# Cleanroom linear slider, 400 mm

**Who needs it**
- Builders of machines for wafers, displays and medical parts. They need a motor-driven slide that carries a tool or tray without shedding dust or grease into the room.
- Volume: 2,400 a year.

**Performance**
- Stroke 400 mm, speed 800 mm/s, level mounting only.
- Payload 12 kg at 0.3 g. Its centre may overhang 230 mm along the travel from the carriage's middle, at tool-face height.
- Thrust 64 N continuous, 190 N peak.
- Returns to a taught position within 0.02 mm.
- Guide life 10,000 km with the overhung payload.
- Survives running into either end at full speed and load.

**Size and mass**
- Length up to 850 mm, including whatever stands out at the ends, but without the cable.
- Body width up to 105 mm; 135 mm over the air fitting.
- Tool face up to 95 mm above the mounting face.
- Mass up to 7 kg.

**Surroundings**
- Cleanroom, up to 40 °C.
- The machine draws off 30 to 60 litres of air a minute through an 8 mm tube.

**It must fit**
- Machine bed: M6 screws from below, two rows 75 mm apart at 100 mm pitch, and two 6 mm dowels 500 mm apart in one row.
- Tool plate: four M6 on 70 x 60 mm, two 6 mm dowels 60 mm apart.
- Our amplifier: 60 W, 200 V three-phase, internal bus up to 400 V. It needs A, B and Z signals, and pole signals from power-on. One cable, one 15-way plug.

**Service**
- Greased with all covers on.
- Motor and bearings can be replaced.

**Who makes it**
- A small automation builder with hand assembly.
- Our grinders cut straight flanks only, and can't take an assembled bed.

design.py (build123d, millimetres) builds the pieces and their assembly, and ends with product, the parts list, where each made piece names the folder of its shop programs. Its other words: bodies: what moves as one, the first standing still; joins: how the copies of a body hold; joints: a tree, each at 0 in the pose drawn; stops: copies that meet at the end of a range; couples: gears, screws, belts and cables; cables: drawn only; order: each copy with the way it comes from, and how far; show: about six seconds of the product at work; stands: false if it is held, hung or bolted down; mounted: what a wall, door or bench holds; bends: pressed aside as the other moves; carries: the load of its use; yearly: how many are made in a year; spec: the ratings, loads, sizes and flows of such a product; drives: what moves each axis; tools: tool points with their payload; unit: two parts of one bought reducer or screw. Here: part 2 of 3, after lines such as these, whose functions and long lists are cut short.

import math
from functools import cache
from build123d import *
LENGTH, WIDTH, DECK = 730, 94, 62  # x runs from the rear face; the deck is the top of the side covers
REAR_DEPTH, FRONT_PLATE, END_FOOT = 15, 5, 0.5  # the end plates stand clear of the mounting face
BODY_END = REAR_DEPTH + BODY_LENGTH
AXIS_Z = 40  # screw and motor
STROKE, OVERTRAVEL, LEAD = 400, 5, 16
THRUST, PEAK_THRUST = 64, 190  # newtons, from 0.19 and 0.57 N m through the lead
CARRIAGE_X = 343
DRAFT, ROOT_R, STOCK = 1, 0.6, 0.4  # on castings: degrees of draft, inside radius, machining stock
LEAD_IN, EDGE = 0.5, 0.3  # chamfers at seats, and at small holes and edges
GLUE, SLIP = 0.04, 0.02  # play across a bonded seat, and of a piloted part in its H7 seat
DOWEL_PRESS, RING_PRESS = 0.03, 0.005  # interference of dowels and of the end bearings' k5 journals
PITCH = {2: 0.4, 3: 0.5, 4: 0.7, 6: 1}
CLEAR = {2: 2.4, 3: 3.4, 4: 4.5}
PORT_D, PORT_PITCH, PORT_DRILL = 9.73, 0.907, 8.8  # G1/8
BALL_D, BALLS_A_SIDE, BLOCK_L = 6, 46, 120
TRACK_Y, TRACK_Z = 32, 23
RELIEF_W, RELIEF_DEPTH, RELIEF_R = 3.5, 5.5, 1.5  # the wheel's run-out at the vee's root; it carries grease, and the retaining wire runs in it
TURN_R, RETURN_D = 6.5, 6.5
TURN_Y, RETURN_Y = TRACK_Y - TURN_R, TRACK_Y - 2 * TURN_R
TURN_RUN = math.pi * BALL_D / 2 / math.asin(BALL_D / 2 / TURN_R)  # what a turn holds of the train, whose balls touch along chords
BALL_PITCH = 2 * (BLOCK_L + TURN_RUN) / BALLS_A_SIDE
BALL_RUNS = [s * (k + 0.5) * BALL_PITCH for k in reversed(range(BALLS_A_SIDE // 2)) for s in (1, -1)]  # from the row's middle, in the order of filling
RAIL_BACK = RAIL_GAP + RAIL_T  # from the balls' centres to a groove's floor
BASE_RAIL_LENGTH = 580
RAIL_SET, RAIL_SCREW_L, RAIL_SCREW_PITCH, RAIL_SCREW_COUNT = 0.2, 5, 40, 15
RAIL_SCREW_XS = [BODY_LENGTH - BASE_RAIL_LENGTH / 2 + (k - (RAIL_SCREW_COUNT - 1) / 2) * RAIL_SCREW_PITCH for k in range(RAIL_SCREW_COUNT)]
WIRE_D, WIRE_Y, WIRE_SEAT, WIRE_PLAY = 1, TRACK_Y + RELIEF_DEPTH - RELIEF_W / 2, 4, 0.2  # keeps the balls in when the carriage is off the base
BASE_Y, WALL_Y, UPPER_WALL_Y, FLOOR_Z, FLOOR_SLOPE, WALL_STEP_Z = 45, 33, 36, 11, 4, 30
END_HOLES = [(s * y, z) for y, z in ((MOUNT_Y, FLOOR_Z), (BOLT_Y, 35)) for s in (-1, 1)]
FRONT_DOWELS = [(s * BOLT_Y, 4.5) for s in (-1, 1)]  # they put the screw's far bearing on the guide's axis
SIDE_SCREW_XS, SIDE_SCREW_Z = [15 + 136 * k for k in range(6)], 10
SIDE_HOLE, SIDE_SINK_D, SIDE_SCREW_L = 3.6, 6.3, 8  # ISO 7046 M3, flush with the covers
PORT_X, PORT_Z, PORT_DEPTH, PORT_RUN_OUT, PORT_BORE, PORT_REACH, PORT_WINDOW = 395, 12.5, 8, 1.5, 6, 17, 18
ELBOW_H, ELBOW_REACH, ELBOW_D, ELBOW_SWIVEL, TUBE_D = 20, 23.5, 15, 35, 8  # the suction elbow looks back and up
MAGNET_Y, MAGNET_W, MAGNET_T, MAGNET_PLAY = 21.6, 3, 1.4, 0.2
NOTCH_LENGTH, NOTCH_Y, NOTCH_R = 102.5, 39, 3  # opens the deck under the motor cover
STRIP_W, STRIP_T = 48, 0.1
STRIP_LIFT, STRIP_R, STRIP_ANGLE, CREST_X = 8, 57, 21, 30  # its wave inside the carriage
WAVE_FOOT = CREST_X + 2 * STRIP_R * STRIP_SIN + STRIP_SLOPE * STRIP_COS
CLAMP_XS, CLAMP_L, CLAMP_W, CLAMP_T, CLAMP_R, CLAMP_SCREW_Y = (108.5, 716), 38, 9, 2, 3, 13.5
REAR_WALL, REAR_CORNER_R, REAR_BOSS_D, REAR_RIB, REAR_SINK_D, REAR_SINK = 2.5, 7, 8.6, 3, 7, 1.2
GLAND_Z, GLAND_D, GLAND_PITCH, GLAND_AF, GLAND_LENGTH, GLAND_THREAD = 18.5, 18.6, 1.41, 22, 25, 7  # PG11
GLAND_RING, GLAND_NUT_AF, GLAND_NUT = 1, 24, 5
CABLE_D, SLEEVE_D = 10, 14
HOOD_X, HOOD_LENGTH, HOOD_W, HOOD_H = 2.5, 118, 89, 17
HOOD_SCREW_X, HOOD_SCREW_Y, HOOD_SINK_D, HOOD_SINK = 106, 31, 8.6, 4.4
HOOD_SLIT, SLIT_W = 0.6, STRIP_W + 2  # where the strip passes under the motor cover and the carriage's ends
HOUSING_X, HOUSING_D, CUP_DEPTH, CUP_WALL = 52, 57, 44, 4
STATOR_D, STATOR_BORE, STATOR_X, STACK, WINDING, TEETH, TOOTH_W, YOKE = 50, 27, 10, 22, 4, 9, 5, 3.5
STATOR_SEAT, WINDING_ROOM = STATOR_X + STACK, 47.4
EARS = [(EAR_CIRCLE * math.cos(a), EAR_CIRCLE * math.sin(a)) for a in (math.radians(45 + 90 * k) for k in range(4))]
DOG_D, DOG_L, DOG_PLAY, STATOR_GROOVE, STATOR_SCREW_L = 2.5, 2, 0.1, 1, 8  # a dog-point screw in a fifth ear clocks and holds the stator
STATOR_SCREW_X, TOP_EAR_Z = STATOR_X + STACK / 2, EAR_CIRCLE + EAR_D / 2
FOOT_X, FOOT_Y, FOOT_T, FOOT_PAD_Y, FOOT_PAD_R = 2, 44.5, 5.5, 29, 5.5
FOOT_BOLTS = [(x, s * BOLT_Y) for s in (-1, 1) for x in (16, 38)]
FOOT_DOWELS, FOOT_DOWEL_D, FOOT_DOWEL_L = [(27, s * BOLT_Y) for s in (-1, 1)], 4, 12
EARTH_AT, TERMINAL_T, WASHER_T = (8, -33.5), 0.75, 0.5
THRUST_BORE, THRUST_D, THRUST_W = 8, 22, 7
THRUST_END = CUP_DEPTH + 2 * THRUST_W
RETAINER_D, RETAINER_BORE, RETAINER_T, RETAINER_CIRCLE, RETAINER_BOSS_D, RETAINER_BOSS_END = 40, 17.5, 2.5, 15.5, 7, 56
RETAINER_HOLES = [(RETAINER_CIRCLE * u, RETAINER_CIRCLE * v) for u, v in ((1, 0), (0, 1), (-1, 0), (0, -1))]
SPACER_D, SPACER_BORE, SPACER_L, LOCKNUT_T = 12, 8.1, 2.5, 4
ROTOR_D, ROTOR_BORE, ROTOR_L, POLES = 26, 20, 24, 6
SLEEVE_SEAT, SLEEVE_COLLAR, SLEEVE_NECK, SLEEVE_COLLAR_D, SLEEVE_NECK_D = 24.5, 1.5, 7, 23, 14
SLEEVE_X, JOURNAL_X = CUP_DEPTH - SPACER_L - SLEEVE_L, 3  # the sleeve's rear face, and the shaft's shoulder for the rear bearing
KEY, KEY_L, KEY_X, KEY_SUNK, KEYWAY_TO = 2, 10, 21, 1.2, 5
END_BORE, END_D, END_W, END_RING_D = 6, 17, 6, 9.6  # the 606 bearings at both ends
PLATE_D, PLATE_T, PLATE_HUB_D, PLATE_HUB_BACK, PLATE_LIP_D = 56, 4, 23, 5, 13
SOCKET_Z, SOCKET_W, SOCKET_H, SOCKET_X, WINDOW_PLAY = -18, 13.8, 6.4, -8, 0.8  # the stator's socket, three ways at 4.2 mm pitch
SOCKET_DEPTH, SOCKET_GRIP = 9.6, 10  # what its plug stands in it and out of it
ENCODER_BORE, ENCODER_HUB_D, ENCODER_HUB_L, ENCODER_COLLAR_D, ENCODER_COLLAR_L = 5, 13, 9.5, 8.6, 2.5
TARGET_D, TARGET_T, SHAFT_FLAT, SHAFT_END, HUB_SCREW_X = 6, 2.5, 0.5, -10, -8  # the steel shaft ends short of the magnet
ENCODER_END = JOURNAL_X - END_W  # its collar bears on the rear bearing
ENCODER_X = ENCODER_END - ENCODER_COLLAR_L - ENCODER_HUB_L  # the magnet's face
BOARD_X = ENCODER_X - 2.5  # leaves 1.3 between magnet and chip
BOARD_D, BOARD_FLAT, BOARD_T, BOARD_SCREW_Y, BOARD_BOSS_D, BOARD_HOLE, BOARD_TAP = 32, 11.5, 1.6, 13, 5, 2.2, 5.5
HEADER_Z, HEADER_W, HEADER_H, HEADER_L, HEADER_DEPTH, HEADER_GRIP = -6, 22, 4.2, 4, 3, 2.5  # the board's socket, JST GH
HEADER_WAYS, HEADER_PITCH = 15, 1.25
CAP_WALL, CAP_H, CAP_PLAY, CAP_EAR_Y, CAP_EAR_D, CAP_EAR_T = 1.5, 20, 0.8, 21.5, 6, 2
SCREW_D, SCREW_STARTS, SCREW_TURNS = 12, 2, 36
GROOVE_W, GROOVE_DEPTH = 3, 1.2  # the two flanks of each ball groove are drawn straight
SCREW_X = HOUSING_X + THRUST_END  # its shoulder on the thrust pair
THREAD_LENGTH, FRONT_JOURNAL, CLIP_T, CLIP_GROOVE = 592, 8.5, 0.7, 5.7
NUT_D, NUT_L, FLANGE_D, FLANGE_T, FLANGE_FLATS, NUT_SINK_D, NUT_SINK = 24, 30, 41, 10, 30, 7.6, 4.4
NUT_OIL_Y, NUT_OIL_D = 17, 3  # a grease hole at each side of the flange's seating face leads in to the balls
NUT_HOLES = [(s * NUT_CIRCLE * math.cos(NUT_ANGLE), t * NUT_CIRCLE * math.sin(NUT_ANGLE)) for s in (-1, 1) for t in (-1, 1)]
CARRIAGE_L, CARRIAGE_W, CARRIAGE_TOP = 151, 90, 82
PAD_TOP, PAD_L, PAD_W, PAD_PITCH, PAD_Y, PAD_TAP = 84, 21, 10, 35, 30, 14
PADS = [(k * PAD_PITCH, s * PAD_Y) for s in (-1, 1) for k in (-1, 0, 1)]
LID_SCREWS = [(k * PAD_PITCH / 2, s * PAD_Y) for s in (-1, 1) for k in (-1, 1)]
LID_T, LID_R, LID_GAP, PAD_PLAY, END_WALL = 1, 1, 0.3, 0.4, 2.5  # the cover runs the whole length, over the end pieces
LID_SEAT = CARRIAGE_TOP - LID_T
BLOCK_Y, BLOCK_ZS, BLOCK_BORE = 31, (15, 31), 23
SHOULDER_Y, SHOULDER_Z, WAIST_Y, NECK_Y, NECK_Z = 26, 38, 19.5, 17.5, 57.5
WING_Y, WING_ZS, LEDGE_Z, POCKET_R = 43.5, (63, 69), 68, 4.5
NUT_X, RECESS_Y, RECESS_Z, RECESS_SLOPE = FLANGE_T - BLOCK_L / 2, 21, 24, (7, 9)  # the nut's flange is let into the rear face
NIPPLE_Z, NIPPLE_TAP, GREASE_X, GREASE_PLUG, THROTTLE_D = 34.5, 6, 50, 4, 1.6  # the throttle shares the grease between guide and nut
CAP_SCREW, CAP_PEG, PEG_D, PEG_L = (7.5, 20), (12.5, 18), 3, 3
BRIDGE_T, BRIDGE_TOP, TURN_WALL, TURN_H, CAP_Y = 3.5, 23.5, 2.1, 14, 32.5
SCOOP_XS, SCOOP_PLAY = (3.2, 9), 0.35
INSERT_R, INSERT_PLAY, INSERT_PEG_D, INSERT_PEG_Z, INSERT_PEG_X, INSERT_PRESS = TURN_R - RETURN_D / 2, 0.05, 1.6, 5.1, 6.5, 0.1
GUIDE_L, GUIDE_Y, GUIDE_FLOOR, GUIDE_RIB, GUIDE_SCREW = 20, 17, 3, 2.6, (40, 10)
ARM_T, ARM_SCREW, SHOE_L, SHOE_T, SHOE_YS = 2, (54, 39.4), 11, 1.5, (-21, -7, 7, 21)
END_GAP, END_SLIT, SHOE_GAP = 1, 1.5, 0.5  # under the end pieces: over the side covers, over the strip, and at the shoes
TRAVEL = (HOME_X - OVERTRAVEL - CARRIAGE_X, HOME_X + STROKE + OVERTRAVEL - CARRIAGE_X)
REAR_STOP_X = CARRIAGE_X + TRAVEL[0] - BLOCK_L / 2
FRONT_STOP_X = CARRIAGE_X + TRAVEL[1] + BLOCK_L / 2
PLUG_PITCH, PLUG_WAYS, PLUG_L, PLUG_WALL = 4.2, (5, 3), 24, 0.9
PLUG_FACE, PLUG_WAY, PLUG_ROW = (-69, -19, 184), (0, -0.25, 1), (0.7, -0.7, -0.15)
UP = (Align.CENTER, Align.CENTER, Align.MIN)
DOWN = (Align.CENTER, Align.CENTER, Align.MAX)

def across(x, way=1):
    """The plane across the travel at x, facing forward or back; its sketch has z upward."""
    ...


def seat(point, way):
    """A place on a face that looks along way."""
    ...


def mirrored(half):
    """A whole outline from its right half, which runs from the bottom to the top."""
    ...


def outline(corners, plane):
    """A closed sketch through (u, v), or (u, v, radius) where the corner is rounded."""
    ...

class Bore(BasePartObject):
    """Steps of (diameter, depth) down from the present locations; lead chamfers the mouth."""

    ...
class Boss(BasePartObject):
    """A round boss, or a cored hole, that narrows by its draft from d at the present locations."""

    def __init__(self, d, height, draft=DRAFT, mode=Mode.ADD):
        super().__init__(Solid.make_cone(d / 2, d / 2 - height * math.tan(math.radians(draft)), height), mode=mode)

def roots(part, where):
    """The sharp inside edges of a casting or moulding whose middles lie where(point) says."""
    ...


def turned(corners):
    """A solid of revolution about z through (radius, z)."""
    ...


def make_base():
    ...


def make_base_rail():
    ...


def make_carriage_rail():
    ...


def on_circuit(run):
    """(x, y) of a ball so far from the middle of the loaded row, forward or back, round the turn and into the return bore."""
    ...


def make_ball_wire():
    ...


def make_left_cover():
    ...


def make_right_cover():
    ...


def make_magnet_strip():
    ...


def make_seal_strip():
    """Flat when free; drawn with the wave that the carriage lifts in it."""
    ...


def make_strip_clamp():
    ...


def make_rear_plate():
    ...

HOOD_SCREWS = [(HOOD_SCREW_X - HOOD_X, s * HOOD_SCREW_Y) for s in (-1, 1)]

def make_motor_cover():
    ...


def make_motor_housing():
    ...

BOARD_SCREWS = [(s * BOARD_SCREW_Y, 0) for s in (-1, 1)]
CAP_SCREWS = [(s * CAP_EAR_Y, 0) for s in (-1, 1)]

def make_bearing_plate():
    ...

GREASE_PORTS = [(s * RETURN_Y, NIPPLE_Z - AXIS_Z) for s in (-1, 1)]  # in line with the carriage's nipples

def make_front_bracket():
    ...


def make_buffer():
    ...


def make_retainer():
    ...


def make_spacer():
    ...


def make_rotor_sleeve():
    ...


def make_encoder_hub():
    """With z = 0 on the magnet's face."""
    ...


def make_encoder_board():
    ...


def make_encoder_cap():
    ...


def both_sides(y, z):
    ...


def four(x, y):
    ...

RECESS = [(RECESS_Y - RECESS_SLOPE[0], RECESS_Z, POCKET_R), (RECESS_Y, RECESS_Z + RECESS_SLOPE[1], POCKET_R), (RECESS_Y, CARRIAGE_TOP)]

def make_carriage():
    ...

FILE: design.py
def turn_pocket():
    """The way round at one side of a return cap, with the seat and peg holes of its guide; the axis is upright."""
    r, rim = RETURN_D / 2, TURN_R + RETURN_D / 2
    with BuildPart() as pocket:
        Cylinder(rim, RETURN_D)
        fillet(pocket.edges().filter_by(GeomType.CIRCLE), r - 0.01)
        Cylinder(INSERT_R + INSERT_PLAY, TURN_H)
        with Locations(*[seat((0, 0, s * INSERT_PEG_Z), (1, 0, 0)) for s in (-1, 1)]):
            Cylinder((INSERT_PEG_D - INSERT_PRESS) / 2, INSERT_PEG_X + LEAD_IN, align=UP)
    return pocket.part


def scoop_section(x):
    """What fills both tracks of the base, with play all round."""
    with BuildSketch(across(x)) as section:
        with Locations(*both_sides(TRACK_Y, 0)):
            Rectangle(BALL_D - 2 * SCOOP_PLAY, BALL_D - 2 * SCOOP_PLAY, rotation=45)
            RectangleRounded(2 * (RELIEF_DEPTH - SCOOP_PLAY), RELIEF_W - 2 * SCOOP_PLAY, RELIEF_R - SCOOP_PLAY)
    return section.sketch


def make_return_cap():
    """On the carriage's end face, with z = 0 at the balls' centres."""
    reach = TURN_R + RETURN_D / 2 + TURN_WALL
    with BuildPart() as cap:
        for s in (-1, 1):
            with BuildPart():
                with BuildSketch(across(0)):
                    with Locations((s * (CAP_Y + TURN_Y - reach) / 2, 0)):
                        Rectangle(CAP_Y - TURN_Y + reach - 0.2, TURN_H)
                extrude(amount=reach, taper=DRAFT)
                with Locations((0, s * TURN_Y, 0)):
                    Cylinder(reach, 2 * TURN_H, mode=Mode.INTERSECT)
        extrude(scoop_section(SCOOP_XS[0]), SCOOP_XS[1] - SCOOP_XS[0], dir=(1, 0, 0), taper=0.6)  # the scoops lift the balls out of the base's tracks
        with BuildSketch(across(0)):  # the bridge passes under the nut
            with Locations((0, (BLOCK_ZS[0] + BRIDGE_TOP) / 2 - TRACK_Z)):
                RectangleRounded(2 * RETURN_Y, BRIDGE_TOP - BLOCK_ZS[0], 1)
        extrude(amount=BRIDGE_T, taper=DRAFT)
        flange = mirrored([(y, z - TRACK_Z, *r) for y, z, *r in RECESS])  # the nut's flange passes here
        extrude(outline(flange, across(0)), reach, dir=(1, 0, 0), taper=-DRAFT, mode=Mode.SUBTRACT)
        with Locations(*[(0, s * TURN_Y, 0) for s in (-1, 1)]):
            add(turn_pocket(), mode=Mode.SUBTRACT)
        with Locations(across(SCOOP_XS[0], -1)):
            with Locations(*both_sides(WIRE_Y, 0)):
                Bore((WIRE_D + 0.05, WIRE_SEAT))
        with Locations(across(0, -1)):
            with Locations(*both_sides(CAP_PEG[0], CAP_PEG[1] - TRACK_Z)):
                Boss(PEG_D - 0.05, PEG_L, 3)
        with Locations(across(0)):
            with Locations(*both_sides(CAP_SCREW[0], CAP_SCREW[1] - TRACK_Z)):
                Boss(CLEAR[3], BRIDGE_T, mode=Mode.SUBTRACT)
    return cap.part


def make_return_guide():
    """The inside of a turn. Its pegs keep it in the cap until the carriage's end face shuts it in."""
    with BuildPart() as guide:
        with Locations(*[seat((0, 0, s * INSERT_PEG_Z), (1, 0, 0)) for s in (-1, 1)]):
            Cylinder(INSERT_PEG_D / 2, INSERT_PEG_X, align=UP)
        chamfer(guide.edges().filter_by(GeomType.CIRCLE).group_by(Axis.X)[-1], EDGE)
        Cylinder(INSERT_R, TURN_H - 2 * EDGE)
        split(bisect_by=across(0))
    return guide.part


def make_strip_guide():
    """Stands in a pocket of the carriage, with x = 0 under the end of the strip's crest."""
    length, crest = GUIDE_L, DECK + STRIP_LIFT - NECK_Z - 0.02
    with BuildPart() as guide:
        with BuildSketch():
            with Locations((length / 2 + 0.1, 0)):
                Rectangle(length - 0.2, 2 * GUIDE_Y)
        extrude(amount=crest + 1, taper=DRAFT)
        with Locations((0, 0, crest - STRIP_R)):
            Cylinder(STRIP_R, WIDTH, rotation=(90, 0, 0), mode=Mode.INTERSECT)
        with BuildSketch(Plane.XY.offset(GUIDE_FLOOR)):  # two bays leave three ribs for the strip to slide on
            with Locations(*[(length + GUIDE_RIB, s * (GUIDE_Y - GUIDE_RIB / 2) / 2) for s in (-1, 1)]):
                RectangleRounded(2 * length, GUIDE_Y - 1.5 * GUIDE_RIB, 1)
        extrude(amount=crest, taper=-DRAFT, mode=Mode.SUBTRACT)
        fillet(roots(guide.part, lambda p: p.Z < GUIDE_FLOOR + 0.1), ROOT_R)
        with Locations(*[(GUIDE_SCREW[0] - CREST_X, s * GUIDE_SCREW[1]) for s in (-1, 1)]):
            Hole(CLEAR[3] / 2)
    return guide.part


END_X = CARRIAGE_L / 2 - END_WALL  # the inner face of an end piece's wall
ARM_Z = LEDGE_Z - DECK


def make_end_piece():
    """With x = 0 at its wall's inner face and z = 0 on the deck."""
    half, arm = CARRIAGE_W / 2 - LID_T - LID_GAP, ARM_SCREW[0] - END_X - 5
    inner, outer, top = PAD_Y + PAD_W / 2 + 0.5, half - 0.3, LID_SEAT - LID_GAP
    wall = [(0, -half), (END_WALL, -half, 2), (END_WALL, half, 2), (0, half)]
    shelf = mirrored([(outer, 1), (outer, arm, 2), (inner, arm, 2), (inner, -SHOE_L, 2)])
    above, below = Plane.XY.offset(ARM_Z), Plane((0, 0, ARM_Z), x_dir=(1, 0, 0), z_dir=(0, 0, -1))
    with BuildPart() as piece:
        extrude(outline(wall, above), top - LEDGE_Z, taper=0.6)
        extrude(outline(mirrored([(half + 0.1, 0), (half + 0.1, top - DECK, LID_R + 0.5)]), across(-1)), 2 * END_WALL, dir=(1, 0, 0), mode=Mode.INTERSECT)
        extrude(outline(wall, below), ARM_Z - END_GAP, taper=0.6)
        Box(4 * END_WALL, SLIT_W, 2 * END_SLIT, mode=Mode.SUBTRACT)
        extrude(outline([(v, u, *r) for u, v, *r in shelf], above), ARM_T, dir=(0, 0, 1))
        fillet(roots(piece.part, lambda p: p.Z > ARM_Z + ARM_T - 0.1), ROOT_R)
        with BuildPart():  # shoes that lead the strip back down to the magnets
            with BuildSketch(below):
                with Locations(*[(1 - (SHOE_L + 1) / 2, y) for y in SHOE_YS]):
                    Rectangle(SHOE_L + 1, SHOE_T)
            extrude(amount=ARM_Z, taper=DRAFT)
            with Locations((WAVE_FOOT - END_X, 0, STRIP_R)):
                Cylinder(STRIP_R - STRIP_T - SHOE_GAP, WIDTH, rotation=(90, 0, 0), mode=Mode.INTERSECT)
        with Locations(*[(ARM_SCREW[0] - END_X, s * ARM_SCREW[1], ARM_Z + ARM_T) for s in (-1, 1)]):
            Bore((CLEAR[3], ARM_T))
    return piece.part


LID_H = CARRIAGE_TOP - WING_ZS[0]


def make_carriage_cover():
    """With z = 0 on its top."""
    half = CARRIAGE_W / 2
    section = [(half - LID_T, -LID_T, LID_R), (half - LID_T, -LID_H), (half, -LID_H), (half, 0, LID_R + LID_T)]
    with BuildPart() as cover:
        extrude(outline(mirrored(section), across(-CARRIAGE_L / 2)), CARRIAGE_L, dir=(1, 0, 0))
        with BuildSketch():
            with Locations(*PADS):
                Rectangle(PAD_L + 2 * PAD_PLAY, PAD_W + 2 * PAD_PLAY)
            with Locations(*LID_SCREWS):
                Circle(CLEAR[3] / 2)
        extrude(amount=-LID_T, mode=Mode.SUBTRACT)
    return cover.part


# ================================================================ bought: ball screw, motor and bearings
def shaft_z(x):
    """A place on the screw, from its shoulder, for x from the housing's rear face."""
    return x - THRUST_END


LOCKNUT_X = SLEEVE_X - LOCKNUT_T


def screw_turn():
    """One lead of the ball screw."""
    root, pitch = SCREW_D / 2 - GROOVE_DEPTH, LEAD / SCREW_STARTS
    section = outline([(root, 0), (root + 2 * GROOVE_DEPTH, -GROOVE_W), (root + 2 * GROOVE_DEPTH, GROOVE_W)], Plane.XZ)
    groove = Solid.sweep(section.face(), Wire([Edge.make_helix(LEAD, LEAD, SCREW_D / 2)]), is_frenet=True)
    with BuildPart() as turn:
        Cylinder(SCREW_D / 2, LEAD, align=UP)
        for k in range(-SCREW_STARTS, SCREW_STARTS + 1):
            with Locations(Location((0, 0, k * pitch), (0, 0, 30))):
                add(groove, mode=Mode.SUBTRACT)
    return turn.part


def make_ball_screw():
    """Rolled, with its ends machined; the rear end is the motor's shaft."""
    front, rear = THREAD_LENGTH + FRONT_JOURNAL, shaft_z(SHAFT_END)
    collar = THREAD_LENGTH - SCREW_TURNS * LEAD
    steps = [(ENCODER_BORE - SLIP, shaft_z(ENCODER_END + 0.3)), (END_BORE + RING_PRESS, shaft_z(JOURNAL_X)),
             (THRUST_BORE - SLIP, shaft_z(CUP_DEPTH - 1)), (THRUST_BORE, 0), (SCREW_D, collar), (THRUST_BORE, THREAD_LENGTH),
             (END_BORE + RING_PRESS, THREAD_LENGTH + END_W), (CLIP_GROOVE, THREAD_LENGTH + END_W + CLIP_T + 0.1), (END_BORE, front)]
    with BuildPart() as screw:
        start, corners = rear, [(0, rear)]
        for d, end in steps:
            corners += [(d / 2, start), (d / 2, end)]
            start = end
        add(turned(corners + [(0, front)]))
        ends = screw.edges().filter_by(GeomType.CIRCLE).sort_by(Axis.Z)
        chamfer([ends[0], ends[-1]], 0.4)
        with Locations((0, ENCODER_BORE - SHAFT_FLAT, rear)):  # flat for the encoder's set screw
            Box(ENCODER_BORE, ENCODER_BORE, 2 * (HUB_SCREW_X - SHAFT_END) + 0.5, align=UP, mode=Mode.SUBTRACT)
        with BuildSketch(Plane.ZX.offset(THRUST_BORE / 2 - KEY_SUNK)):
            with Locations((shaft_z(KEY_X), 0)):
                SlotOverall(KEY_L, KEY)
        extrude(amount=KEY, mode=Mode.SUBTRACT)
        with Locations(*[(0, 0, collar + k * LEAD) for k in range(SCREW_TURNS)]):
            add(screw_turn())
    return screw.part


def make_ball_nut():
    with BuildPart() as nut:
        Cylinder((NUT_D - SLIP) / 2, NUT_L, align=UP)
        chamfer(nut.edges().sort_by(Axis.Z)[-1], 0.8)
        with BuildSketch():
            Circle(FLANGE_D / 2)
            Rectangle(FLANGE_D, FLANGE_FLATS, mode=Mode.INTERSECT)
        extrude(amount=-FLANGE_T)
        with Locations(Plane.YX.offset(FLANGE_T)):
            Bore((18, 1), (SCREW_D + 0.4, FLANGE_T + NUT_L))  # the wiper's seat and the bore
        with Locations(*[seat((y, z, -FLANGE_T), (0, 0, -1)) for y, z in NUT_HOLES]):
            Bore((NUT_SINK_D, NUT_SINK), (CLEAR[4], FLANGE_T))
        with Locations(*[(s * NUT_OIL_Y, 0) for s in (-1, 1)]):
            Bore((NUT_OIL_D, (FLANGE_T + NUT_OIL_D) / 2))
        with Locations(seat((0, 0, -FLANGE_T / 2), (1, 0, 0))):
            Cylinder(NUT_OIL_D / 3, 2 * NUT_OIL_Y, mode=Mode.SUBTRACT)
    return nut.part


def make_stator():
    inner, yoke = STATOR_BORE / 2, STATOR_D / 2 - YOKE
    with BuildPart() as stator:
        with BuildSketch():
            Circle((STATOR_D - SLIP) / 2)
            Circle(yoke, mode=Mode.SUBTRACT)
            Circle(inner + 1.5)
            with PolarLocations((inner + yoke + 1) / 2, TEETH, start_angle=90):
                Rectangle(yoke - inner + 1, TOOTH_W)
            Circle(inner, mode=Mode.SUBTRACT)
            with PolarLocations(inner + 1, TEETH, start_angle=-90):
                Rectangle(3, 1.5, mode=Mode.SUBTRACT)
            with Locations((0, STATOR_D / 2)):  # the groove lies behind a tooth
                Rectangle(DOG_D + DOG_PLAY, 2 * STATOR_GROOVE, mode=Mode.SUBTRACT)
        extrude(amount=STACK)
    return stator.part


def make_windings():
    """Nine coils on their connection ring."""
    inner, thick = STATOR_BORE / 2 + 1.8, 2.7
    with BuildPart() as windings:
        for k in range(TEETH):
            with BuildSketch(Plane(Rot(0, 0, 360 * k / TEETH + 90) * Plane.YZ.offset(inner).location)):
                with Locations((0, STACK / 2)):
                    RectangleRounded(TOOTH_W + 2 * thick, STACK + 2 * WINDING, 3.5)
                    Rectangle(TOOTH_W + 0.04, STACK + 0.04, mode=Mode.SUBTRACT)
            extrude(amount=5.3)
        with BuildSketch(Plane.XY.offset(0.2 - WINDING)):
            Circle(WINDING_ROOM / 2 - 1.2)
            Circle(inner - 0.3, mode=Mode.SUBTRACT)
        extrude(amount=-1.4)
    return windings.part


SOCKET_L = STATOR_X - WINDING - 1.2 - SOCKET_X


def socket(width, height, length, depth):
    """A keyed shroud that opens toward +z."""
    with BuildPart() as shroud:
        Box(width, height, length, align=UP)
        with BuildSketch(Plane.XY.offset(length)):
            Rectangle(width - 1.4, height - 1.4)
            with Locations((width / 4, height / 2)):
                Rectangle(1.2, 2)
        extrude(amount=-depth, mode=Mode.SUBTRACT)
    return shroud.part


def plug(width, height, depth, grip, ways, pitch):
    """What fills such a shroud from z = 0 down, with its key, its grip and the mouths for its wires."""
    with BuildPart() as body:
        with BuildSketch():
            Rectangle(width - 1.36, height - 1.36)
            with Locations((width / 4, height / 2 - 0.6)):
                Rectangle(1, 1)
        extrude(amount=-depth)
        Box(width, height - 0.6, grip, align=UP)
        with Locations((0, 0, grip)):
            with GridLocations(pitch, 0, ways, 1):
                Bore((0.7 * pitch, 1.5))
    return body.part


def make_rotor_magnet():
    with BuildPart() as magnet:
        Cylinder(ROTOR_D / 2, ROTOR_L, align=UP)
        Hole(ROTOR_BORE / 2)
        with PolarLocations(ROTOR_D / 2, POLES):
            Box(2, 0.8, ROTOR_L, align=UP, mode=Mode.SUBTRACT)
    return magnet.part


def inner_ring(bore, shoulder, width):
    return turned([(bore / 2, 0.3), (bore / 2 + 0.3, 0), (shoulder / 2, 0), (shoulder / 2, width), (bore / 2 + 0.3, width), (bore / 2, width - 0.3)])


def outer_ring(shoulder, d, width):
    """With the balls and their shields, which stand back from the faces."""
    r, land, gap = d / 2, d / 2 - 0.11 * d, shoulder / 2 + 0.03
    return turned([(gap, 0.4), (land, 0.4), (land, 0), (r - 0.3, 0), (r, 0.3), (r, width - 0.3), (r - 0.3, width), (land, width), (land, width - 0.4), (gap, width - 0.4)])


def make_encoder_magnet():
    with BuildPart() as magnet:
        Cylinder(TARGET_D / 2, TARGET_T, align=UP)
    return magnet.part


# ================================================================ bought: fasteners and fittings
@cache
def screw(kind, d, length):
    """The head bears on z = 0, and the shank points down."""
    head, high, key = {"ISO4762": {3: (5.5, 3, 2.5), 4: (7, 4, 3)}, "ISO7380": {3: (5.7, 1.65, 2), 4: (7.6, 2.2, 2.5)},
                       "ISO7045": {2: (4, 1.6, 2), 3: (5.6, 2.4, 3), 4: (8, 3.1, 4.2)}}[kind][d]
    with BuildPart() as piece:
        Cylinder(head / 2, high, align=UP)
        fillet(piece.edges().sort_by(Axis.Z)[-1], high * {"ISO4762": 0.1, "ISO7380": 0.85, "ISO7045": 0.55}[kind])
        Cylinder(d / 2, length, align=DOWN)
        chamfer(piece.edges().sort_by(Axis.Z)[0], 0.12 * d)
        with BuildSketch(Plane.XY.offset(high)):
            if kind == "ISO7045":
                Rectangle(key, 0.2 * d)
                Rectangle(0.2 * d, key)
            else:
                RegularPolygon(key / 2, 6, major_radius=False)
        extrude(amount=-0.6 * high, mode=Mode.SUBTRACT)
    return piece.part


def make_side_screw():
    """Countersunk, with the top of its head on z = 0."""
    r, rim, sink = 1.5, 2.75, SIDE_SINK_D / 2
    with BuildPart() as piece:
        add(turned([(0, -SIDE_SCREW_L), (r - EDGE, -SIDE_SCREW_L), (r, EDGE - SIDE_SCREW_L), (r, r - sink), (rim, rim - sink), (rim, 0), (0, 0)]))
        with BuildSketch():
            Rectangle(3, 0.6)
            Rectangle(0.6, 3)
        extrude(amount=-1, mode=Mode.SUBTRACT)
    return piece.part


@cache
def set_screw(d, length, dog=0):
    """Its top lies on z = 0; dog is the length of a dog point."""
    with BuildPart() as piece:
        Cylinder(d / 2, length - dog, align=DOWN)
        chamfer(piece.edges().sort_by(Axis.Z)[0], 0.12 * d)
        if dog:
            Cylinder(DOG_D / 2, length, align=DOWN)
        with BuildSketch():
            RegularPolygon(d / 4, 6, major_radius=False)
        extrude(amount=-d / 2, mode=Mode.SUBTRACT)
    return piece.part


def hexagon(flats, height, bore):
    """A nut's body, standing on z = 0."""
    with BuildPart() as nut:
        Cylinder(0.578 * flats, height, align=UP)
        chamfer(nut.edges().filter_by(GeomType.CIRCLE), 0.06 * flats)
        with BuildSketch():
            RegularPolygon(flats / 2, 6, major_radius=False)
        extrude(amount=height, mode=Mode.INTERSECT)
        Hole(bore / 2)
    return nut.part


def make_dowel():
    with BuildPart() as dowel:
        Cylinder(FOOT_DOWEL_D / 2, FOOT_DOWEL_L, align=UP)
        chamfer(dowel.edges().filter_by(GeomType.CIRCLE), 0.4)
    return dowel.part


def make_key():
    with BuildPart() as key:
        with BuildSketch():
            SlotOverall(KEY_L, KEY)
        extrude(amount=KEY)
    return key.part


def make_circlip():
    with BuildPart() as clip:
        with BuildSketch():
            with Locations((0, 0.25)):
                Circle(CLIP_GROOVE / 2 + 1.05)
            with Locations((0, -3.7)):
                RectangleRounded(6.2, 3, 1)
            Circle(CLIP_GROOVE / 2, mode=Mode.SUBTRACT)
            Rectangle(1.5, 6, align=(Align.CENTER, Align.MAX), mode=Mode.SUBTRACT)
            with Locations((-1.95, -4), (1.95, -4)):
                Circle(0.6, mode=Mode.SUBTRACT)
        extrude(amount=CLIP_T)
    return clip.part


def make_ball():
    with BuildPart() as ball:
        Sphere(BALL_D / 2)
    return ball.part


def make_grease_nipple():
    with BuildPart() as nipple:
        add(hexagon(5.5, 2.5, 1.2))
        add(turned([(0.6, -4.5), (1.6, -4.5), (2, -4.1), (2, 0.5), (1.3, 0.5), (1.3, 4), (1.75, 4.6), (1.75, 5.6), (1, 6.5), (0.6, 6.5)]))
    return nipple.part


def make_suction_fitting():
    """A swivelling elbow; the tube goes in from +x."""
    r, body, tube, hex_h = PORT_D / 2, ELBOW_D / 2, TUBE_D / 2, 10
    with BuildPart() as fitting:
        add(hexagon(13, hex_h, PORT_D))
        add(turned([(0, -6), (r - 0.5, -6), (r, -5.5), (r, hex_h), (body, hex_h), (body, ELBOW_H), (0, ELBOW_H)]))
        with Locations(Location((0, 0, ELBOW_H), (0, 90, 0))):
            Sphere(body)
            add(turned([(0, 0), (body, 0), (body, ELBOW_REACH - 3.1), (body - 0.6, ELBOW_REACH - 2.5), (tube + 1, ELBOW_REACH - 2.5),
                        (tube + 1, ELBOW_REACH - 1.4), (tube + 2, ELBOW_REACH - 1.4), (tube + 2, ELBOW_REACH), (0, ELBOW_REACH)]))
        with Locations(seat((ELBOW_REACH, 0, ELBOW_H), (1, 0, 0))):
            Bore((TUBE_D + 0.2, 18.5), (PORT_BORE - 0.4, ELBOW_REACH))
        with Locations(seat((0, 0, -6), (0, 0, -1))):
            Bore((PORT_BORE, 6 + ELBOW_H + PORT_BORE / 2))
    return fitting.part


def make_port_plug():
    r = PORT_D / 2
    with BuildPart() as piece:
        add(turned([(0, -6), (r - 0.6, -6), (r, -5.4), (r, 0), (7, 0), (7, 2.5), (6.5, 3), (0, 3)]))
        with BuildSketch(Plane.XY.offset(3)):
            RegularPolygon(2.5, 6, major_radius=False)
        extrude(amount=-5, mode=Mode.SUBTRACT)
    return piece.part


def make_gland():
    """Sealing ring, body and dome nut, as tightened on the cable."""
    r, bore, ring, dome = GLAND_D / 2, CABLE_D / 2, GLAND_AF / 2, GLAND_AF / 2 - 0.5
    with BuildPart() as gland:
        for start, height in ((GLAND_RING, 5), (7, 9)):
            with Locations((0, 0, start)):
                add(hexagon(GLAND_AF, height, GLAND_D - 2))
        add(turned([(bore + 0.4, -GLAND_THREAD), (r - 0.7, -GLAND_THREAD), (r, 0.7 - GLAND_THREAD), (r, 0), (ring - 0.1, 0), (ring - 0.1, GLAND_RING), (r, GLAND_RING),
                    (r, 15), (dome, 15), (dome, GLAND_LENGTH, 4.5), (bore, GLAND_LENGTH), (bore, 6), (bore + 0.4, 6)]))
    return gland.part


def make_earth_terminal():
    with BuildPart() as terminal:
        with BuildSketch():
            Circle(4)
            with Locations((3.5, 0)):
                Rectangle(7, 2.8)
            Circle(2.15, mode=Mode.SUBTRACT)
        extrude(amount=TERMINAL_T)
        with Locations(seat((6.5, 0, 1.65), (1, 0, 0))):
            Cylinder(2.15, 10, align=UP)
        with Locations(seat((16.5, 0, 1.65), (1, 0, 0))):
            Bore((2.2, 5))
    return terminal.part


def make_toothed_washer():
    with BuildPart() as washer:
        with BuildSketch():
            Circle(4)
            Circle(2.15, mode=Mode.SUBTRACT)
            with PolarLocations(4, 8):
                Rectangle(2, 1.2, mode=Mode.SUBTRACT)
        extrude(amount=WASHER_T)
    return washer.part


def make_cable_plug():
    """Fifteen ways at 4.2 mm pitch; the mating face lies on z = 0."""
    width, height = (n * PLUG_PITCH + 2 * PLUG_WALL for n in PLUG_WAYS)
    with BuildPart() as housing:
        with BuildSketch():
            RectangleRounded(width, height, 0.6)
        extrude(amount=-PLUG_L)
        with Locations(*[(s * PLUG_PITCH, height / 2, 0) for s in (-1, 1)]):  # guides on both sides of the catch
            Box(2.6, 2.6, PLUG_L / 2, align=(Align.CENTER, Align.MIN, Align.MAX))
        catch = [(height / 2, -1), (height / 2 + 1.8, -4), (height / 2 + 1.8, -6), (height / 2, -6)]
        extrude(outline(catch, across(0)), 1.6, both=True)
        with BuildSketch():
            with GridLocations(PLUG_PITCH, PLUG_PITCH, *PLUG_WAYS):
                RectangleRounded(PLUG_PITCH - PLUG_WALL, PLUG_PITCH - PLUG_WALL, 0.4)
        extrude(amount=-PLUG_L / 2, mode=Mode.SUBTRACT)
        with Locations((0, 0, -PLUG_L / 2)):  # pins
            with GridLocations(PLUG_PITCH, PLUG_PITCH, *PLUG_WAYS):
                Cylinder(0.55, 5, align=UP)
    return housing.part


# ================================================================ assembly
def on_axis(x, way=1):
    """On the screw's axis, with the piece's z along the travel and its y upward."""
    return Location((0, 0, AXIS_Z)) * across(x, way).location


def in_motor(x, way=1):
    return on_axis(HOUSING_X + x, way)


def on_carriage(x=0, y=0, z=0, end=1):
    """From the carriage's middle; the rear end's pieces are the front end's, turned round."""
    return Location((CARRIAGE_X, 0, 0), (0, 0, 90 - 90 * end)) * Location((x, y, z))


BOARD_FACE = BOARD_X - BOARD_T
ELBOW_WAY = Vector(-1, 0, 0).rotate(Axis.Y, ELBOW_SWIVEL)
PLUG_PLANE = Plane(PLUG_FACE, x_dir=Vector(PLUG_WAY).cross(Vector(PLUG_ROW)).cross(Vector(PLUG_WAY)), z_dir=PLUG_WAY)

if __name__ == "__main__":
    base_rail, carriage_rail, magnet_strip, strip_clamp = make_base_rail(), make_carriage_rail(), make_magnet_strip(), make_strip_clamp()
    return_cap, return_guide, strip_guide, end_piece = make_return_cap(), make_return_guide(), make_strip_guide(), make_end_piece()
    buffer, ball, dowel, grease_nipple = make_buffer(), make_ball(), make_dowel(), make_grease_nipple()
    side_screw, port_plug, ball_wire = make_side_screw(), make_port_plug(), make_ball_wire()
    thrust_inner, thrust_outer = inner_ring(THRUST_BORE, SPACER_D + 0.5, THRUST_W), outer_ring(SPACER_D + 0.5, THRUST_D, THRUST_W)
    end_inner, end_outer = inner_ring(END_BORE, END_RING_D, END_W), outer_ring(END_RING_D, END_D, END_W)
    housing_at, sides = Location((HOUSING_X, 0, AXIS_Z)), (1, -1)
    assembly = Compound(children=[
        Location((REAR_DEPTH, 0, 0)) * make_base(),  # Base-1
        *[Location((BODY_END - BASE_RAIL_LENGTH, s * TRACK_Y, TRACK_Z), (90 - 90 * s, 0, 0)) * base_rail for s in sides],  # Base rail
        *[seat((REAR_DEPTH + x, -TRACK_Y - RAIL_BACK - RAIL_SCREW_L, TRACK_Z), (0, -1, 0)) * set_screw(4, RAIL_SCREW_L) for x in RAIL_SCREW_XS],  # Rail screw
        Location((REAR_DEPTH, 0, 0)) * make_left_cover(),  # Left cover-1
        Location((REAR_DEPTH, 0, 0)) * make_right_cover(),  # Right cover-1
        *[Location((REAR_DEPTH + NOTCH_LENGTH, s * MAGNET_Y, DECK - MAGNET_T - MAGNET_PLAY + GLUE / 2)) * magnet_strip for s in sides],  # Magnet strip
        *[seat((REAR_DEPTH + x, s * WIDTH / 2, SIDE_SCREW_Z), (0, s, 0)) * side_screw for s in sides for x in SIDE_SCREW_XS],  # Side screw
        Location((CARRIAGE_X, 0, DECK)) * make_seal_strip(),  # Seal strip-1
        *[Location((x, 0, DECK + STRIP_T)) * strip_clamp for x in CLAMP_XS],  # Strip clamp
        *[Location((x, s * CLAMP_SCREW_Y, DECK + STRIP_T + CLAMP_T)) * screw("ISO7380", 4, 8) for x in CLAMP_XS for s in sides],  # Clamp screw
        Plane((REAR_DEPTH + PORT_X, BASE_Y, PORT_Z), x_dir=ELBOW_WAY, z_dir=(0, 1, 0)).location * make_suction_fitting(),  # Suction fitting-1
        seat((REAR_DEPTH + PORT_X, -BASE_Y, PORT_Z), (0, -1, 0)) * port_plug,  # Port plug-1
        *[seat((LENGTH, y, AXIS_Z + z), (1, 0, 0)) * port_plug for y, z in GREASE_PORTS],  # Grease port plug
        Location((0, 0, 0)) * make_rear_plate(),  # Rear plate-1
        *[seat((REAR_SINK, y, z), (-1, 0, 0)) * screw("ISO7045", 3, 20) for y, z in END_HOLES],  # Rear screw
        Location((0, 0, GLAND_Z)) * across(0, -1).location * make_gland(),  # Cable gland-1
        Location((0, 0, GLAND_Z)) * across(REAR_WALL).location * hexagon(GLAND_NUT_AF, GLAND_NUT, GLAND_D),  # Gland nut-1
        PLUG_PLANE.location * make_cable_plug(),  # Cable plug-1
        Location((HOOD_X, 0, DECK)) * make_motor_cover(),  # Motor cover-1
        *[Location((HOOD_X + x, y, DECK + HOOD_H - HOOD_SINK)) * screw("ISO4762", 4, 20) for x, y in HOOD_SCREWS],  # Motor cover screw
        Location((BODY_END, 0, AXIS_Z)) * make_front_bracket(),  # Front bracket-1
        *[seat((LENGTH, y, z), (1, 0, 0)) * screw("ISO7380", 4, 12) for y, z in END_HOLES],  # Front screw

        *[seat((LENGTH - LEAD_IN, y, z), (-1, 0, 0)) * dowel for y, z in FRONT_DOWELS],  # Bracket dowel
        on_axis(REAR_STOP_X, -1) * buffer,  # Buffer-1
        on_axis(FRONT_STOP_X) * buffer,  # Buffer-2
        housing_at * make_motor_housing(),  # Motor housing-1
        *[housing_at * Location((x, y, FOOT_T)) * screw("ISO4762", 4, 12) for x, y in FOOT_BOLTS],  # Housing screw
        *[housing_at * Location((x, y, FOOT_T - FOOT_DOWEL_L)) * dowel for x, y in FOOT_DOWELS],  # Dowel
        housing_at * Location((*EARTH_AT, FOOT_T), (0, 0, 180)) * make_earth_terminal(),  # Earth terminal-1
        housing_at * Location((*EARTH_AT, FOOT_T + TERMINAL_T)) * make_toothed_washer(),  # Toothed washer-1
        housing_at * Location((*EARTH_AT, FOOT_T + TERMINAL_T + WASHER_T)) * screw("ISO7045", 4, 6),  # Earth screw-1
        *[in_motor(CUP_DEPTH + k * THRUST_W) * thrust_outer for k in range(2)],  # Thrust bearing outer
        *[in_motor(CUP_DEPTH + k * THRUST_W) * thrust_inner for k in range(2)],  # Thrust bearing inner
        in_motor(CUP_DEPTH, -1) * make_retainer(),  # Bearing retainer-1
        *[in_motor(CUP_DEPTH - RETAINER_T, -1) * Location(p) * screw("ISO7380", 3, 8) for p in RETAINER_HOLES],  # Retainer screw
        on_axis(SCREW_X) * make_ball_screw(),  # Ball screw-1
        in_motor(CUP_DEPTH - SPACER_L) * make_spacer(),  # Spacer-1
        in_motor(LOCKNUT_X) * hexagon(13, LOCKNUT_T, THRUST_BORE),  # Locknut-1
        housing_at * Location((KEY_X, 0, THRUST_BORE / 2 - KEY_SUNK)) * make_key(),  # Key-1
        in_motor(SLEEVE_X) * Location((0, 0, 0), (0, 0, 90)) * make_rotor_sleeve(),  # Rotor sleeve-1
        in_motor(SLEEVE_X + SLEEVE_SEAT - ROTOR_L) * make_rotor_magnet(),  # Rotor magnet-1
        in_motor(STATOR_X) * make_stator(),  # Stator-1
        in_motor(STATOR_X) * make_windings(),  # Windings-1
        housing_at * Location((STATOR_SCREW_X, 0, STATOR_D / 2 - STATOR_GROOVE + STATOR_SCREW_L)) * set_screw(4, STATOR_SCREW_L, DOG_L),  # Stator screw-1
        in_motor(SOCKET_X + SOCKET_L, -1) * Location((0, SOCKET_Z)) * socket(SOCKET_W, SOCKET_H, SOCKET_L, SOCKET_DEPTH),  # Motor socket-1
        in_motor(SOCKET_X, -1) * Location((0, SOCKET_Z)) * plug(SOCKET_W, SOCKET_H, SOCKET_DEPTH, SOCKET_GRIP, 3, PLUG_PITCH),  # Motor plug-1
        housing_at * make_bearing_plate(),  # Bearing plate-1
        *[in_motor(-PLATE_T, -1) * Location(p) * screw("ISO4762", 3, 10) for p in EARS],  # Plate screw
        *[on_axis(x) * end_outer for x in (HOUSING_X + ENCODER_END, SCREW_X + THREAD_LENGTH)],  # End bearing outer
        *[on_axis(x) * end_inner for x in (HOUSING_X + ENCODER_END, SCREW_X + THREAD_LENGTH)],  # End bearing inner
        on_axis(SCREW_X + THREAD_LENGTH + END_W) * make_circlip(),  # Circlip-1
        in_motor(ENCODER_X) * make_encoder_hub(),  # Encoder hub-1
        in_motor(ENCODER_X) * make_encoder_magnet(),  # Encoder magnet-1
        housing_at * Location((HUB_SCREW_X, 0, ENCODER_BORE / 2 - SHAFT_FLAT + 4)) * set_screw(3, 4),  # Hub screw-1
        in_motor(BOARD_X, -1) * make_encoder_board(),  # Encoder board-1
        *[in_motor(BOARD_FACE, -1) * Location(p) * screw("ISO7045", 2, 6) for p in BOARD_SCREWS],  # Board screw
        in_motor(BOARD_FACE, -1) * Location((0, HEADER_Z)) * socket(HEADER_W, HEADER_H, HEADER_L, HEADER_DEPTH),  # Encoder socket-1
        in_motor(BOARD_FACE - HEADER_L, -1) * Location((0, HEADER_Z)) * plug(HEADER_W, HEADER_H, HEADER_DEPTH, HEADER_GRIP, HEADER_WAYS, HEADER_PITCH),  # Encoder plug-1
        in_motor(-PLATE_T, -1) * make_encoder_cap(),  # Encoder cap-1
        *[in_motor(-PLATE_T - CAP_EAR_T, -1) * Location(p) * screw("ISO7045", 2, 6) for p in CAP_SCREWS],  # Encoder cap screw
        on_carriage() * make_carriage(),  # Carriage-1
        *[on_carriage(-BLOCK_L / 2, s * TRACK_Y, TRACK_Z) * Location((0, 0, 0), (90 + 90 * s, 0, 0)) * carriage_rail for s in sides],  # Carriage rail
        *[on_carriage(x, s * y, TRACK_Z) * ball for s in sides for x, y in map(on_circuit, BALL_RUNS)],  # Ball
        *[on_carriage(0, s * WIRE_Y, TRACK_Z) * across(0).location * ball_wire for s in sides],  # Ball wire
        *[on_carriage(BLOCK_L / 2, 0, TRACK_Z, e) * return_cap for e in sides],  # Return cap
        *[on_carriage(BLOCK_L / 2, s * TURN_Y, TRACK_Z, e) * return_guide for e in sides for s in sides],  # Return guide
        *[on_carriage(end=e) * seat((BLOCK_L / 2 + BRIDGE_T, s * CAP_SCREW[0], CAP_SCREW[1]), (1, 0, 0)) * screw("ISO4762", 3, 10) for e in sides for s in sides],  # Return cap screw
        *[on_carriage(BLOCK_L / 2, s * RETURN_Y, NIPPLE_Z) * across(0).location * grease_nipple for s in sides],  # Grease nipple
        *[on_carriage() * seat((GREASE_X, s * RETURN_Y, BLOCK_ZS[0]), (0, 0, -1)) * set_screw(3, GREASE_PLUG) for s in sides],  # Grease plug
        on_axis(CARRIAGE_X + NUT_X) * make_ball_nut(),  # Ball nut-1
        *[on_axis(CARRIAGE_X + NUT_X - FLANGE_T + NUT_SINK, -1) * Location(p) * screw("ISO4762", 4, 12) for p in NUT_HOLES],  # Nut screw
        *[on_carriage(CREST_X, 0, NECK_Z, e) * strip_guide for e in sides],  # Strip guide
        *[on_carriage(x, y, NECK_Z + GUIDE_FLOOR) * screw("ISO4762", 3, 8) for x, y in four(*GUIDE_SCREW)],  # Guide screw
        *[on_carriage(END_X, 0, DECK, e) * end_piece for e in sides],  # End piece
        *[on_carriage(x, y, LEDGE_Z + ARM_T) * screw("ISO4762", 3, 6) for x, y in four(*ARM_SCREW)],  # End piece screw
        on_carriage(z=CARRIAGE_TOP) * make_carriage_cover(),  # Carriage cover-1
        *[on_carriage(x, y, CARRIAGE_TOP) * screw("ISO7380", 3, 6) for x, y in LID_SCREWS],  # Carriage cover screw
    ])


# ================================================================ product
def copies(name, *numbers):
    return [f"{name}-{k}" for k in numbers]


def every(name, count):
    return copies(name, *range(1, count + 1))


def made(folder, material, finish, **more):
    return {"folder": folder, "material": material, "finish": finish, **more}


def bought(name, material, finish, grams, **more):
    return {"bought": name, "material": material, "finish": finish, "grams": grams, **more}


def stainless(name):
    return {"bought": name, "finish": "stainless steel"}


def thread(male, d, pitch, start, end):
    return {"male": male, "d": d, "pitch": pitch, "from": [0, 0, start], "to": [0, 0, end]}


def put(names, way, travel, **more):
    return {"put": [names] if isinstance(names, str) else names, "from": way, "travel": travel, **more}


def lead(d, colour, *places):
    return {"d": d, "finish": f"{colour} rubber", "through": [["frame", point, way] for point, way in places]}


def motor_core(k, colour):
    """One of three, one above the other from the gland round their loop, and side by side into the motor plug."""
    low, high, end = GLAND_Z + k * CORE_PITCH, AXIS_Z + SOCKET_Z + k * CORE_PITCH, HOUSING_X + SOCKET_X - SOCKET_GRIP
    r, way = (end - GLAND_IN) / 4, k * PLUG_PITCH
    return lead(1.8, colour, ([GLAND_IN, -CORE_PITCH, low], FORE), ([GLAND_IN + r, -CORE_PITCH - r, low], RIGHT), ([GLAND_IN + r, LOOP_Y, low], RIGHT),
                ([GLAND_IN + 2 * r, LOOP_Y - r, (low + high) / 2], FORE), ([end - r, LOOP_Y, high], LEFT), ([end - r, way - r, high], LEFT),
                ([end, way, AXIS_Z + SOCKET_Z], FORE))


def fill(side):
    """Each ball clicks in under the wire at the row's middle, and is pushed round to its place."""
    steps, first, click = [], 1 + BALLS_A_SIDE * (side < 0), BALL_D / 8
    turn = [BLOCK_L / 2 + TURN_RUN * k / 8 for k in range(8, -1, -1)]
    for number, run in enumerate(BALL_RUNS, first):
        places = [on_circuit(math.copysign(r, run)) for r in (abs(run), *[r for r in (*turn, BALL_PITCH / 2) if r < abs(run)])]
        path = [[x1 - x0, side * (y1 - y0), 0] for (x0, y0), (x1, y1) in zip(places, places[1:])] + [[0, side * 2 * BALL_D, 2 * BALL_D]]
        steps.append({"put": [f"Ball-{number}"], "path": path, "aside": {f"Ball wire-{1 + (side < 0)}": [0, side * click, -click]}})
    return steps


FORE, AFT, LEFT, RIGHT, ABOVE, BELOW = [1, 0, 0], [-1, 0, 0], [0, 1, 0], [0, -1, 0], [0, 0, 1], [0, 0, -1]
EXTRUDED, CAST, ACETAL = "aluminium 6063-T6", "aluminium A380", "acetal (POM)"
ANODISED, SILVER, SATIN, CREAM = "#c6c5c2 anodised aluminium", "#b4b4b8 paint", "#9d9691 stainless steel", "#ece5cb plastic"
SCREW_UNIT = f"rolled ball screw and nut 12 x 16, C10, thread {THREAD_LENGTH} long, ends machined, 3.7 kN"
MOTOR_UNIT = "frameless AC servo motor 50 x 22, 200 V 60 W, 0.19 N m at 3000 rpm"
# The thrust pair's inner and outer rings are both clamped solid, so its preload is ground into their faces; together they are 13.8 to 14 wide.
THRUST_UNIT = "angular contact ball bearing 708A, 8 x 22 x 7, of a matched pair DF (face to face) with light preload, greased"
END_UNIT = "shielded ball bearing 606ZZ, 6 x 17 x 6"
GLAND_IN = GLAND_THREAD  # where the sheath ends and the harness parts
LOOP_Y, CORE_PITCH = -19, 2  # the motor cores' loop

product = {
    "name": "Cleanroom ball screw slider, 400 mm stroke",
    "yearly": 2400,
    "pieces": {
        "Base": made("base", EXTRUDED, ANODISED),
        "Base rail": made("base_rail", "bearing steel 100Cr6", "ground steel"),
        "Left cover": made("left_cover", EXTRUDED, ANODISED),
        "Right cover": made("right_cover", EXTRUDED, ANODISED),
        "Seal strip": made("seal_strip", "stainless steel 430", SATIN, flexible=True),
        "Strip clamp": made("strip_clamp", "stainless steel 304", SATIN),
        "Rear plate": made("rear_plate", CAST, SILVER),
        "Motor cover": made("motor_cover", CAST, SILVER),
        "Front bracket": made("front_bracket", CAST, SILVER),
        "Buffer": made("buffer", "TPU", "#c98f2e plastic"),
        "Motor housing": made("motor_housing", CAST, "aluminium"),
        "Bearing retainer": made("retainer", "steel C45", "zinc steel"),
        "Spacer": made("spacer", "free-cutting steel 11SMnPb30", "blackened steel"),
        "Rotor sleeve": made("rotor_sleeve", "free-cutting steel 11SMnPb30", "blackened steel"),
        "Bearing plate": made("bearing_plate", CAST, "aluminium"),
        "Encoder hub": made("encoder_hub", "brass C360", "brass"),
        "Encoder board": made("encoder_board", "FR4", "green"),
        "Encoder cap": made("encoder_cap", "ABS", "black plastic"),
        "Carriage": made("carriage", EXTRUDED, "#dcdcda anodised aluminium"),
        "Carriage rail": made("carriage_rail", "bearing steel 100Cr6", "ground steel"),
        "Return cap": made("return_cap", ACETAL, "black plastic"),
        "Return guide": made("return_guide", ACETAL, "black plastic"),
        "Ball wire": made("ball_wire", "stainless spring steel 301", "stainless steel", flexible=True),
        "Strip guide": made("strip_guide", ACETAL, CREAM),
        "End piece": made("end_piece", ACETAL, CREAM),
        "Carriage cover": made("carriage_cover", "stainless steel 304", SATIN),
        "Ball screw": bought(SCREW_UNIT, "bearing steel", "bright steel", 500, threads=[thread(True, THRUST_BORE, 1, shaft_z(JOURNAL_X), shaft_z(SLEEVE_X + 2))]),
        "Ball nut": bought(SCREW_UNIT, "bearing steel", "grey steel", 140),
        "Stator": bought(MOTOR_UNIT, "laminated silicon steel", "steel", 145),
        "Windings": bought(MOTOR_UNIT, "copper, potted", "copper", 70),
        "Motor socket": bought(MOTOR_UNIT, "pa6", "white plastic", 1),
        "Rotor magnet": bought(MOTOR_UNIT, "neodymium magnet", "nickel", 38),
        "Thrust bearing outer": bought(THRUST_UNIT, "bearing steel", "bright steel", 8),
        "Thrust bearing inner": bought(THRUST_UNIT, "bearing steel", "bright steel", 4),
        "End bearing outer": bought(END_UNIT, "bearing steel", "bright steel", 4),
        "End bearing inner": bought(END_UNIT, "bearing steel", "bright steel", 2),
        "Encoder magnet": bought("disc magnet 6 x 2.5, N35H, magnetised across its diameter", "neodymium magnet", "nickel", 0.5),
        "Encoder socket": bought("board socket JST GH, 15 ways, upright, 50 V 1 A", "pa6", "white plastic", 0.5),
        "Encoder plug": bought("crimp plug JST GH, 15 ways, 50 V 1 A", "pa6", "white plastic", 0.4),
        "Motor plug": bought("crimp plug Mini-Fit Jr, 3 ways in a row, 4.2 mm pitch, 600 V 9 A", "pa6", "white plastic", 1.5),
        "Cable plug": bought("crimp plug, 15 ways in 3 rows, 4.2 mm pitch, 600 V 9 A", "pa6", "#efe6c8 plastic", 8),
        "Earth terminal": bought("crimp ring terminal M4, 0.5-1.5 mm2", "copper, tinned", "tin", 0.6),
        "Toothed washer": bought("toothed lock washer DIN 6797 A for M4, 4.3 x 8 x 0.5", "spring steel", "zinc steel", 0.1),
        "Cable gland": bought("cable gland PG11 with sealing ring, for cable of 5 to 10 mm, nylon", "pa6", "black plastic", 10, threads=[thread(True, GLAND_D, GLAND_PITCH, 0, -GLAND_THREAD)]),
        "Gland nut": bought("gland lock nut PG11, nylon", "pa6", "black plastic", 1.4, threads=[thread(False, GLAND_D, GLAND_PITCH, 0, GLAND_NUT)]),
        "Magnet strip": bought("rubber magnet strip 3 x 1.4, cut to length", "rubber magnet", "black rubber", 10),
        "Suction fitting": bought("one-touch swivel elbow, long G1/8 stud with seal, 8 mm tube, resin body", "pbt", "light grey plastic", 14, threads=[thread(True, PORT_D, PORT_PITCH, 0, -6)]),
        **dict.fromkeys(("Port plug", "Grease port plug"),
                        bought("blanking plug G1/8 with seal, hexagon socket 5", "brass", "nickel", 6, threads=[thread(True, PORT_D, PORT_PITCH, 0, -6)])),
        "Grease nipple": bought("grease nipple M4, head 3.5", "brass", "nickel", 1, threads=[thread(True, 4, PITCH[4], 0, -4.5)]),
        "Key": bought("parallel key DIN6885 A 2 x 2 x 10, steel C45", "steel C45", "steel", 0.3),
        "Circlip": bought("shaft circlip DIN 471 6 x 0.7, groove 5.7 x 0.8", "spring steel", "blackened spring steel", 0.14, flexible=True),
        "Ball": {"bought": f"BALL {BALL_D}"},
        **dict.fromkeys(("Dowel", "Bracket dowel"), {"bought": f"ISO2338 {FOOT_DOWEL_D}x{FOOT_DOWEL_L}"}),
        "Locknut": {"bought": "ISO4035 M8x1"},
        **dict.fromkeys(("Hub screw", "Grease plug"), {"bought": "ISO4026 M3x4"}),
        "Rail screw": {"bought": f"ISO4026 M4x{RAIL_SCREW_L}"},
        "Stator screw": bought("set screw with dog point, ISO 4028 M4 x 8", "steel", "blackened steel", 0.5, threads=[thread(True, 4, PITCH[4], 0, DOG_L - STATOR_SCREW_L)]),
        "Side screw": bought("countersunk screw with cross recess, ISO 7046 M3 x 8", "stainless steel 304", "stainless steel", 0.5, threads=[thread(True, 3, PITCH[3], -1.65, -SIDE_SCREW_L)]),
        "Clamp screw": stainless("ISO7380 M4x8"),
        "Rear screw": stainless("ISO7045 M3x20"),
        "Front screw": stainless("ISO7380 M4x12"),
        "Motor cover screw": stainless("ISO4762 M4x20"),
        "Housing screw": stainless("ISO4762 M4x12"),
        "Earth screw": stainless("ISO7045 M4x6"),
        "Retainer screw": stainless("ISO7380 M3x8"),
        "Plate screw": stainless("ISO4762 M3x10"),
        "Board screw": stainless("ISO7045 M2x6"),
        "Encoder cap screw": stainless("ISO7045 M2x6"),
        "Return cap screw": stainless("ISO4762 M3x10"),
        "Nut screw": stainless("ISO4762 M4x12"),
        "Guide screw": stainless("ISO4762 M3x8"),
        "End piece screw": stainless("ISO4762 M3x6"),
        "Carriage cover screw": stainless("ISO7380 M3x6"),
    },
    "bodies": {
        "frame": ["Base-1"],
        "carriage": ["Carriage-1", "Carriage cover-1", "Ball nut-1", *every("Ball", 2 * BALLS_A_SIDE),
                     *[c for name in ("Carriage rail", "Return cap", "Ball wire", "Grease nipple", "Grease plug", "Strip guide", "End piece") for c in every(name, 2)],
                     *[c for name in ("Return guide", "Return cap screw", "Nut screw", "Guide screw", "End piece screw", "Carriage cover screw") for c in every(name, 4)]],
        "screw": ["Ball screw-1", "Spacer-1", "Locknut-1", "Key-1", "Rotor sleeve-1", "Rotor magnet-1", "Circlip-1", "Encoder hub-1", "Encoder magnet-1", "Hub screw-1",
                  *every("Thrust bearing inner", 2), *every("End bearing inner", 2)],
    },
    # The screws on the carriage and the retainer go in with threadlocker, which isn't listed; those on acetal at 0.15 N m only
    "joins": [
        *[[rail_copy, "Base-1", "glue"] for rail_copy in every("Base rail", 2)],
        *[[rail_copy, "Carriage-1", "glue"] for rail_copy in every("Carriage rail", 2)],
        # Medium-strength threadlocker, which a spanner or key undoes cold:
        ["Locknut-1", "Ball screw-1", "glue"], ["Hub screw-1", "Encoder hub-1", "glue"], ["Stator screw-1", "Motor housing-1", "glue"],
        *[[copy, "Carriage-1", "glue"] for copy in every("Grease plug", 2)],
        ["Magnet strip-1", "Left cover-1", "glue"], ["Magnet strip-2", "Right cover-1", "glue"],
        ["Buffer-1", "Motor housing-1", "press"], ["Buffer-2", "Front bracket-1", "press"],
        *[[pin, "Base-1", "press"] for pin in every("Dowel", 2) + every("Bracket dowel", 2)],
        *[[f"Return guide-{k}", f"Return cap-{(k + 1) // 2}", "press"] for k in range(1, 5)],
        ["Rotor magnet-1", "Rotor sleeve-1", "glue"],
        *[[ring, "Ball screw-1", "press"] for ring in every("End bearing inner", 2)],
        ["Encoder magnet-1", "Encoder hub-1", "glue"], ["Encoder socket-1", "Encoder board-1", "solder"],
        ["Encoder plug-1", "Encoder socket-1", "press"], ["Motor plug-1", "Motor socket-1", "press"],  # both also catch on their own latches, which aren't drawn
    ],
    "joints": [
        {"name": "travel", "type": "slide", "on": "frame", "moves": "carriage", "at": [CARRIAGE_X, 0, TRACK_Z], "axis": FORE, "range": list(TRAVEL)},
        {"name": "spindle", "type": "hinge", "on": "frame", "moves": "screw", "at": [SCREW_X - THRUST_W, 0, AXIS_Z], "axis": FORE},
    ],
    # The range is the 400 mm stroke and 5 mm more to each buffer. Homing stalls against the rear one and backs off to the index.
    "stops": [{"joint": "travel", "at": TRAVEL[0], "between": ["Ball nut-1", "Buffer-1"]}, {"joint": "travel", "at": TRAVEL[1], "between": ["Carriage-1", "Buffer-2"]}],
    "couples": [{"follows": "spindle", "drive": "travel", "ratio": -360 / LEAD, "between": ["Ball screw-1", "Ball nut-1"], "unit": True}],
    "bends": [["Seal strip-1", c] for c in every("Strip guide", 2) + every("End piece", 2)],
    "drives": [{"joint": "travel", "by": ["Stator-1", "Rotor magnet-1"], "rated": THRUST, "peak": PEAK_THRUST, "speed": 800, "brake": False}],
    "tools": [{"on": "Carriage-1", "at": [CARRIAGE_X, 0, PAD_TOP], "payload_kg": 12}],
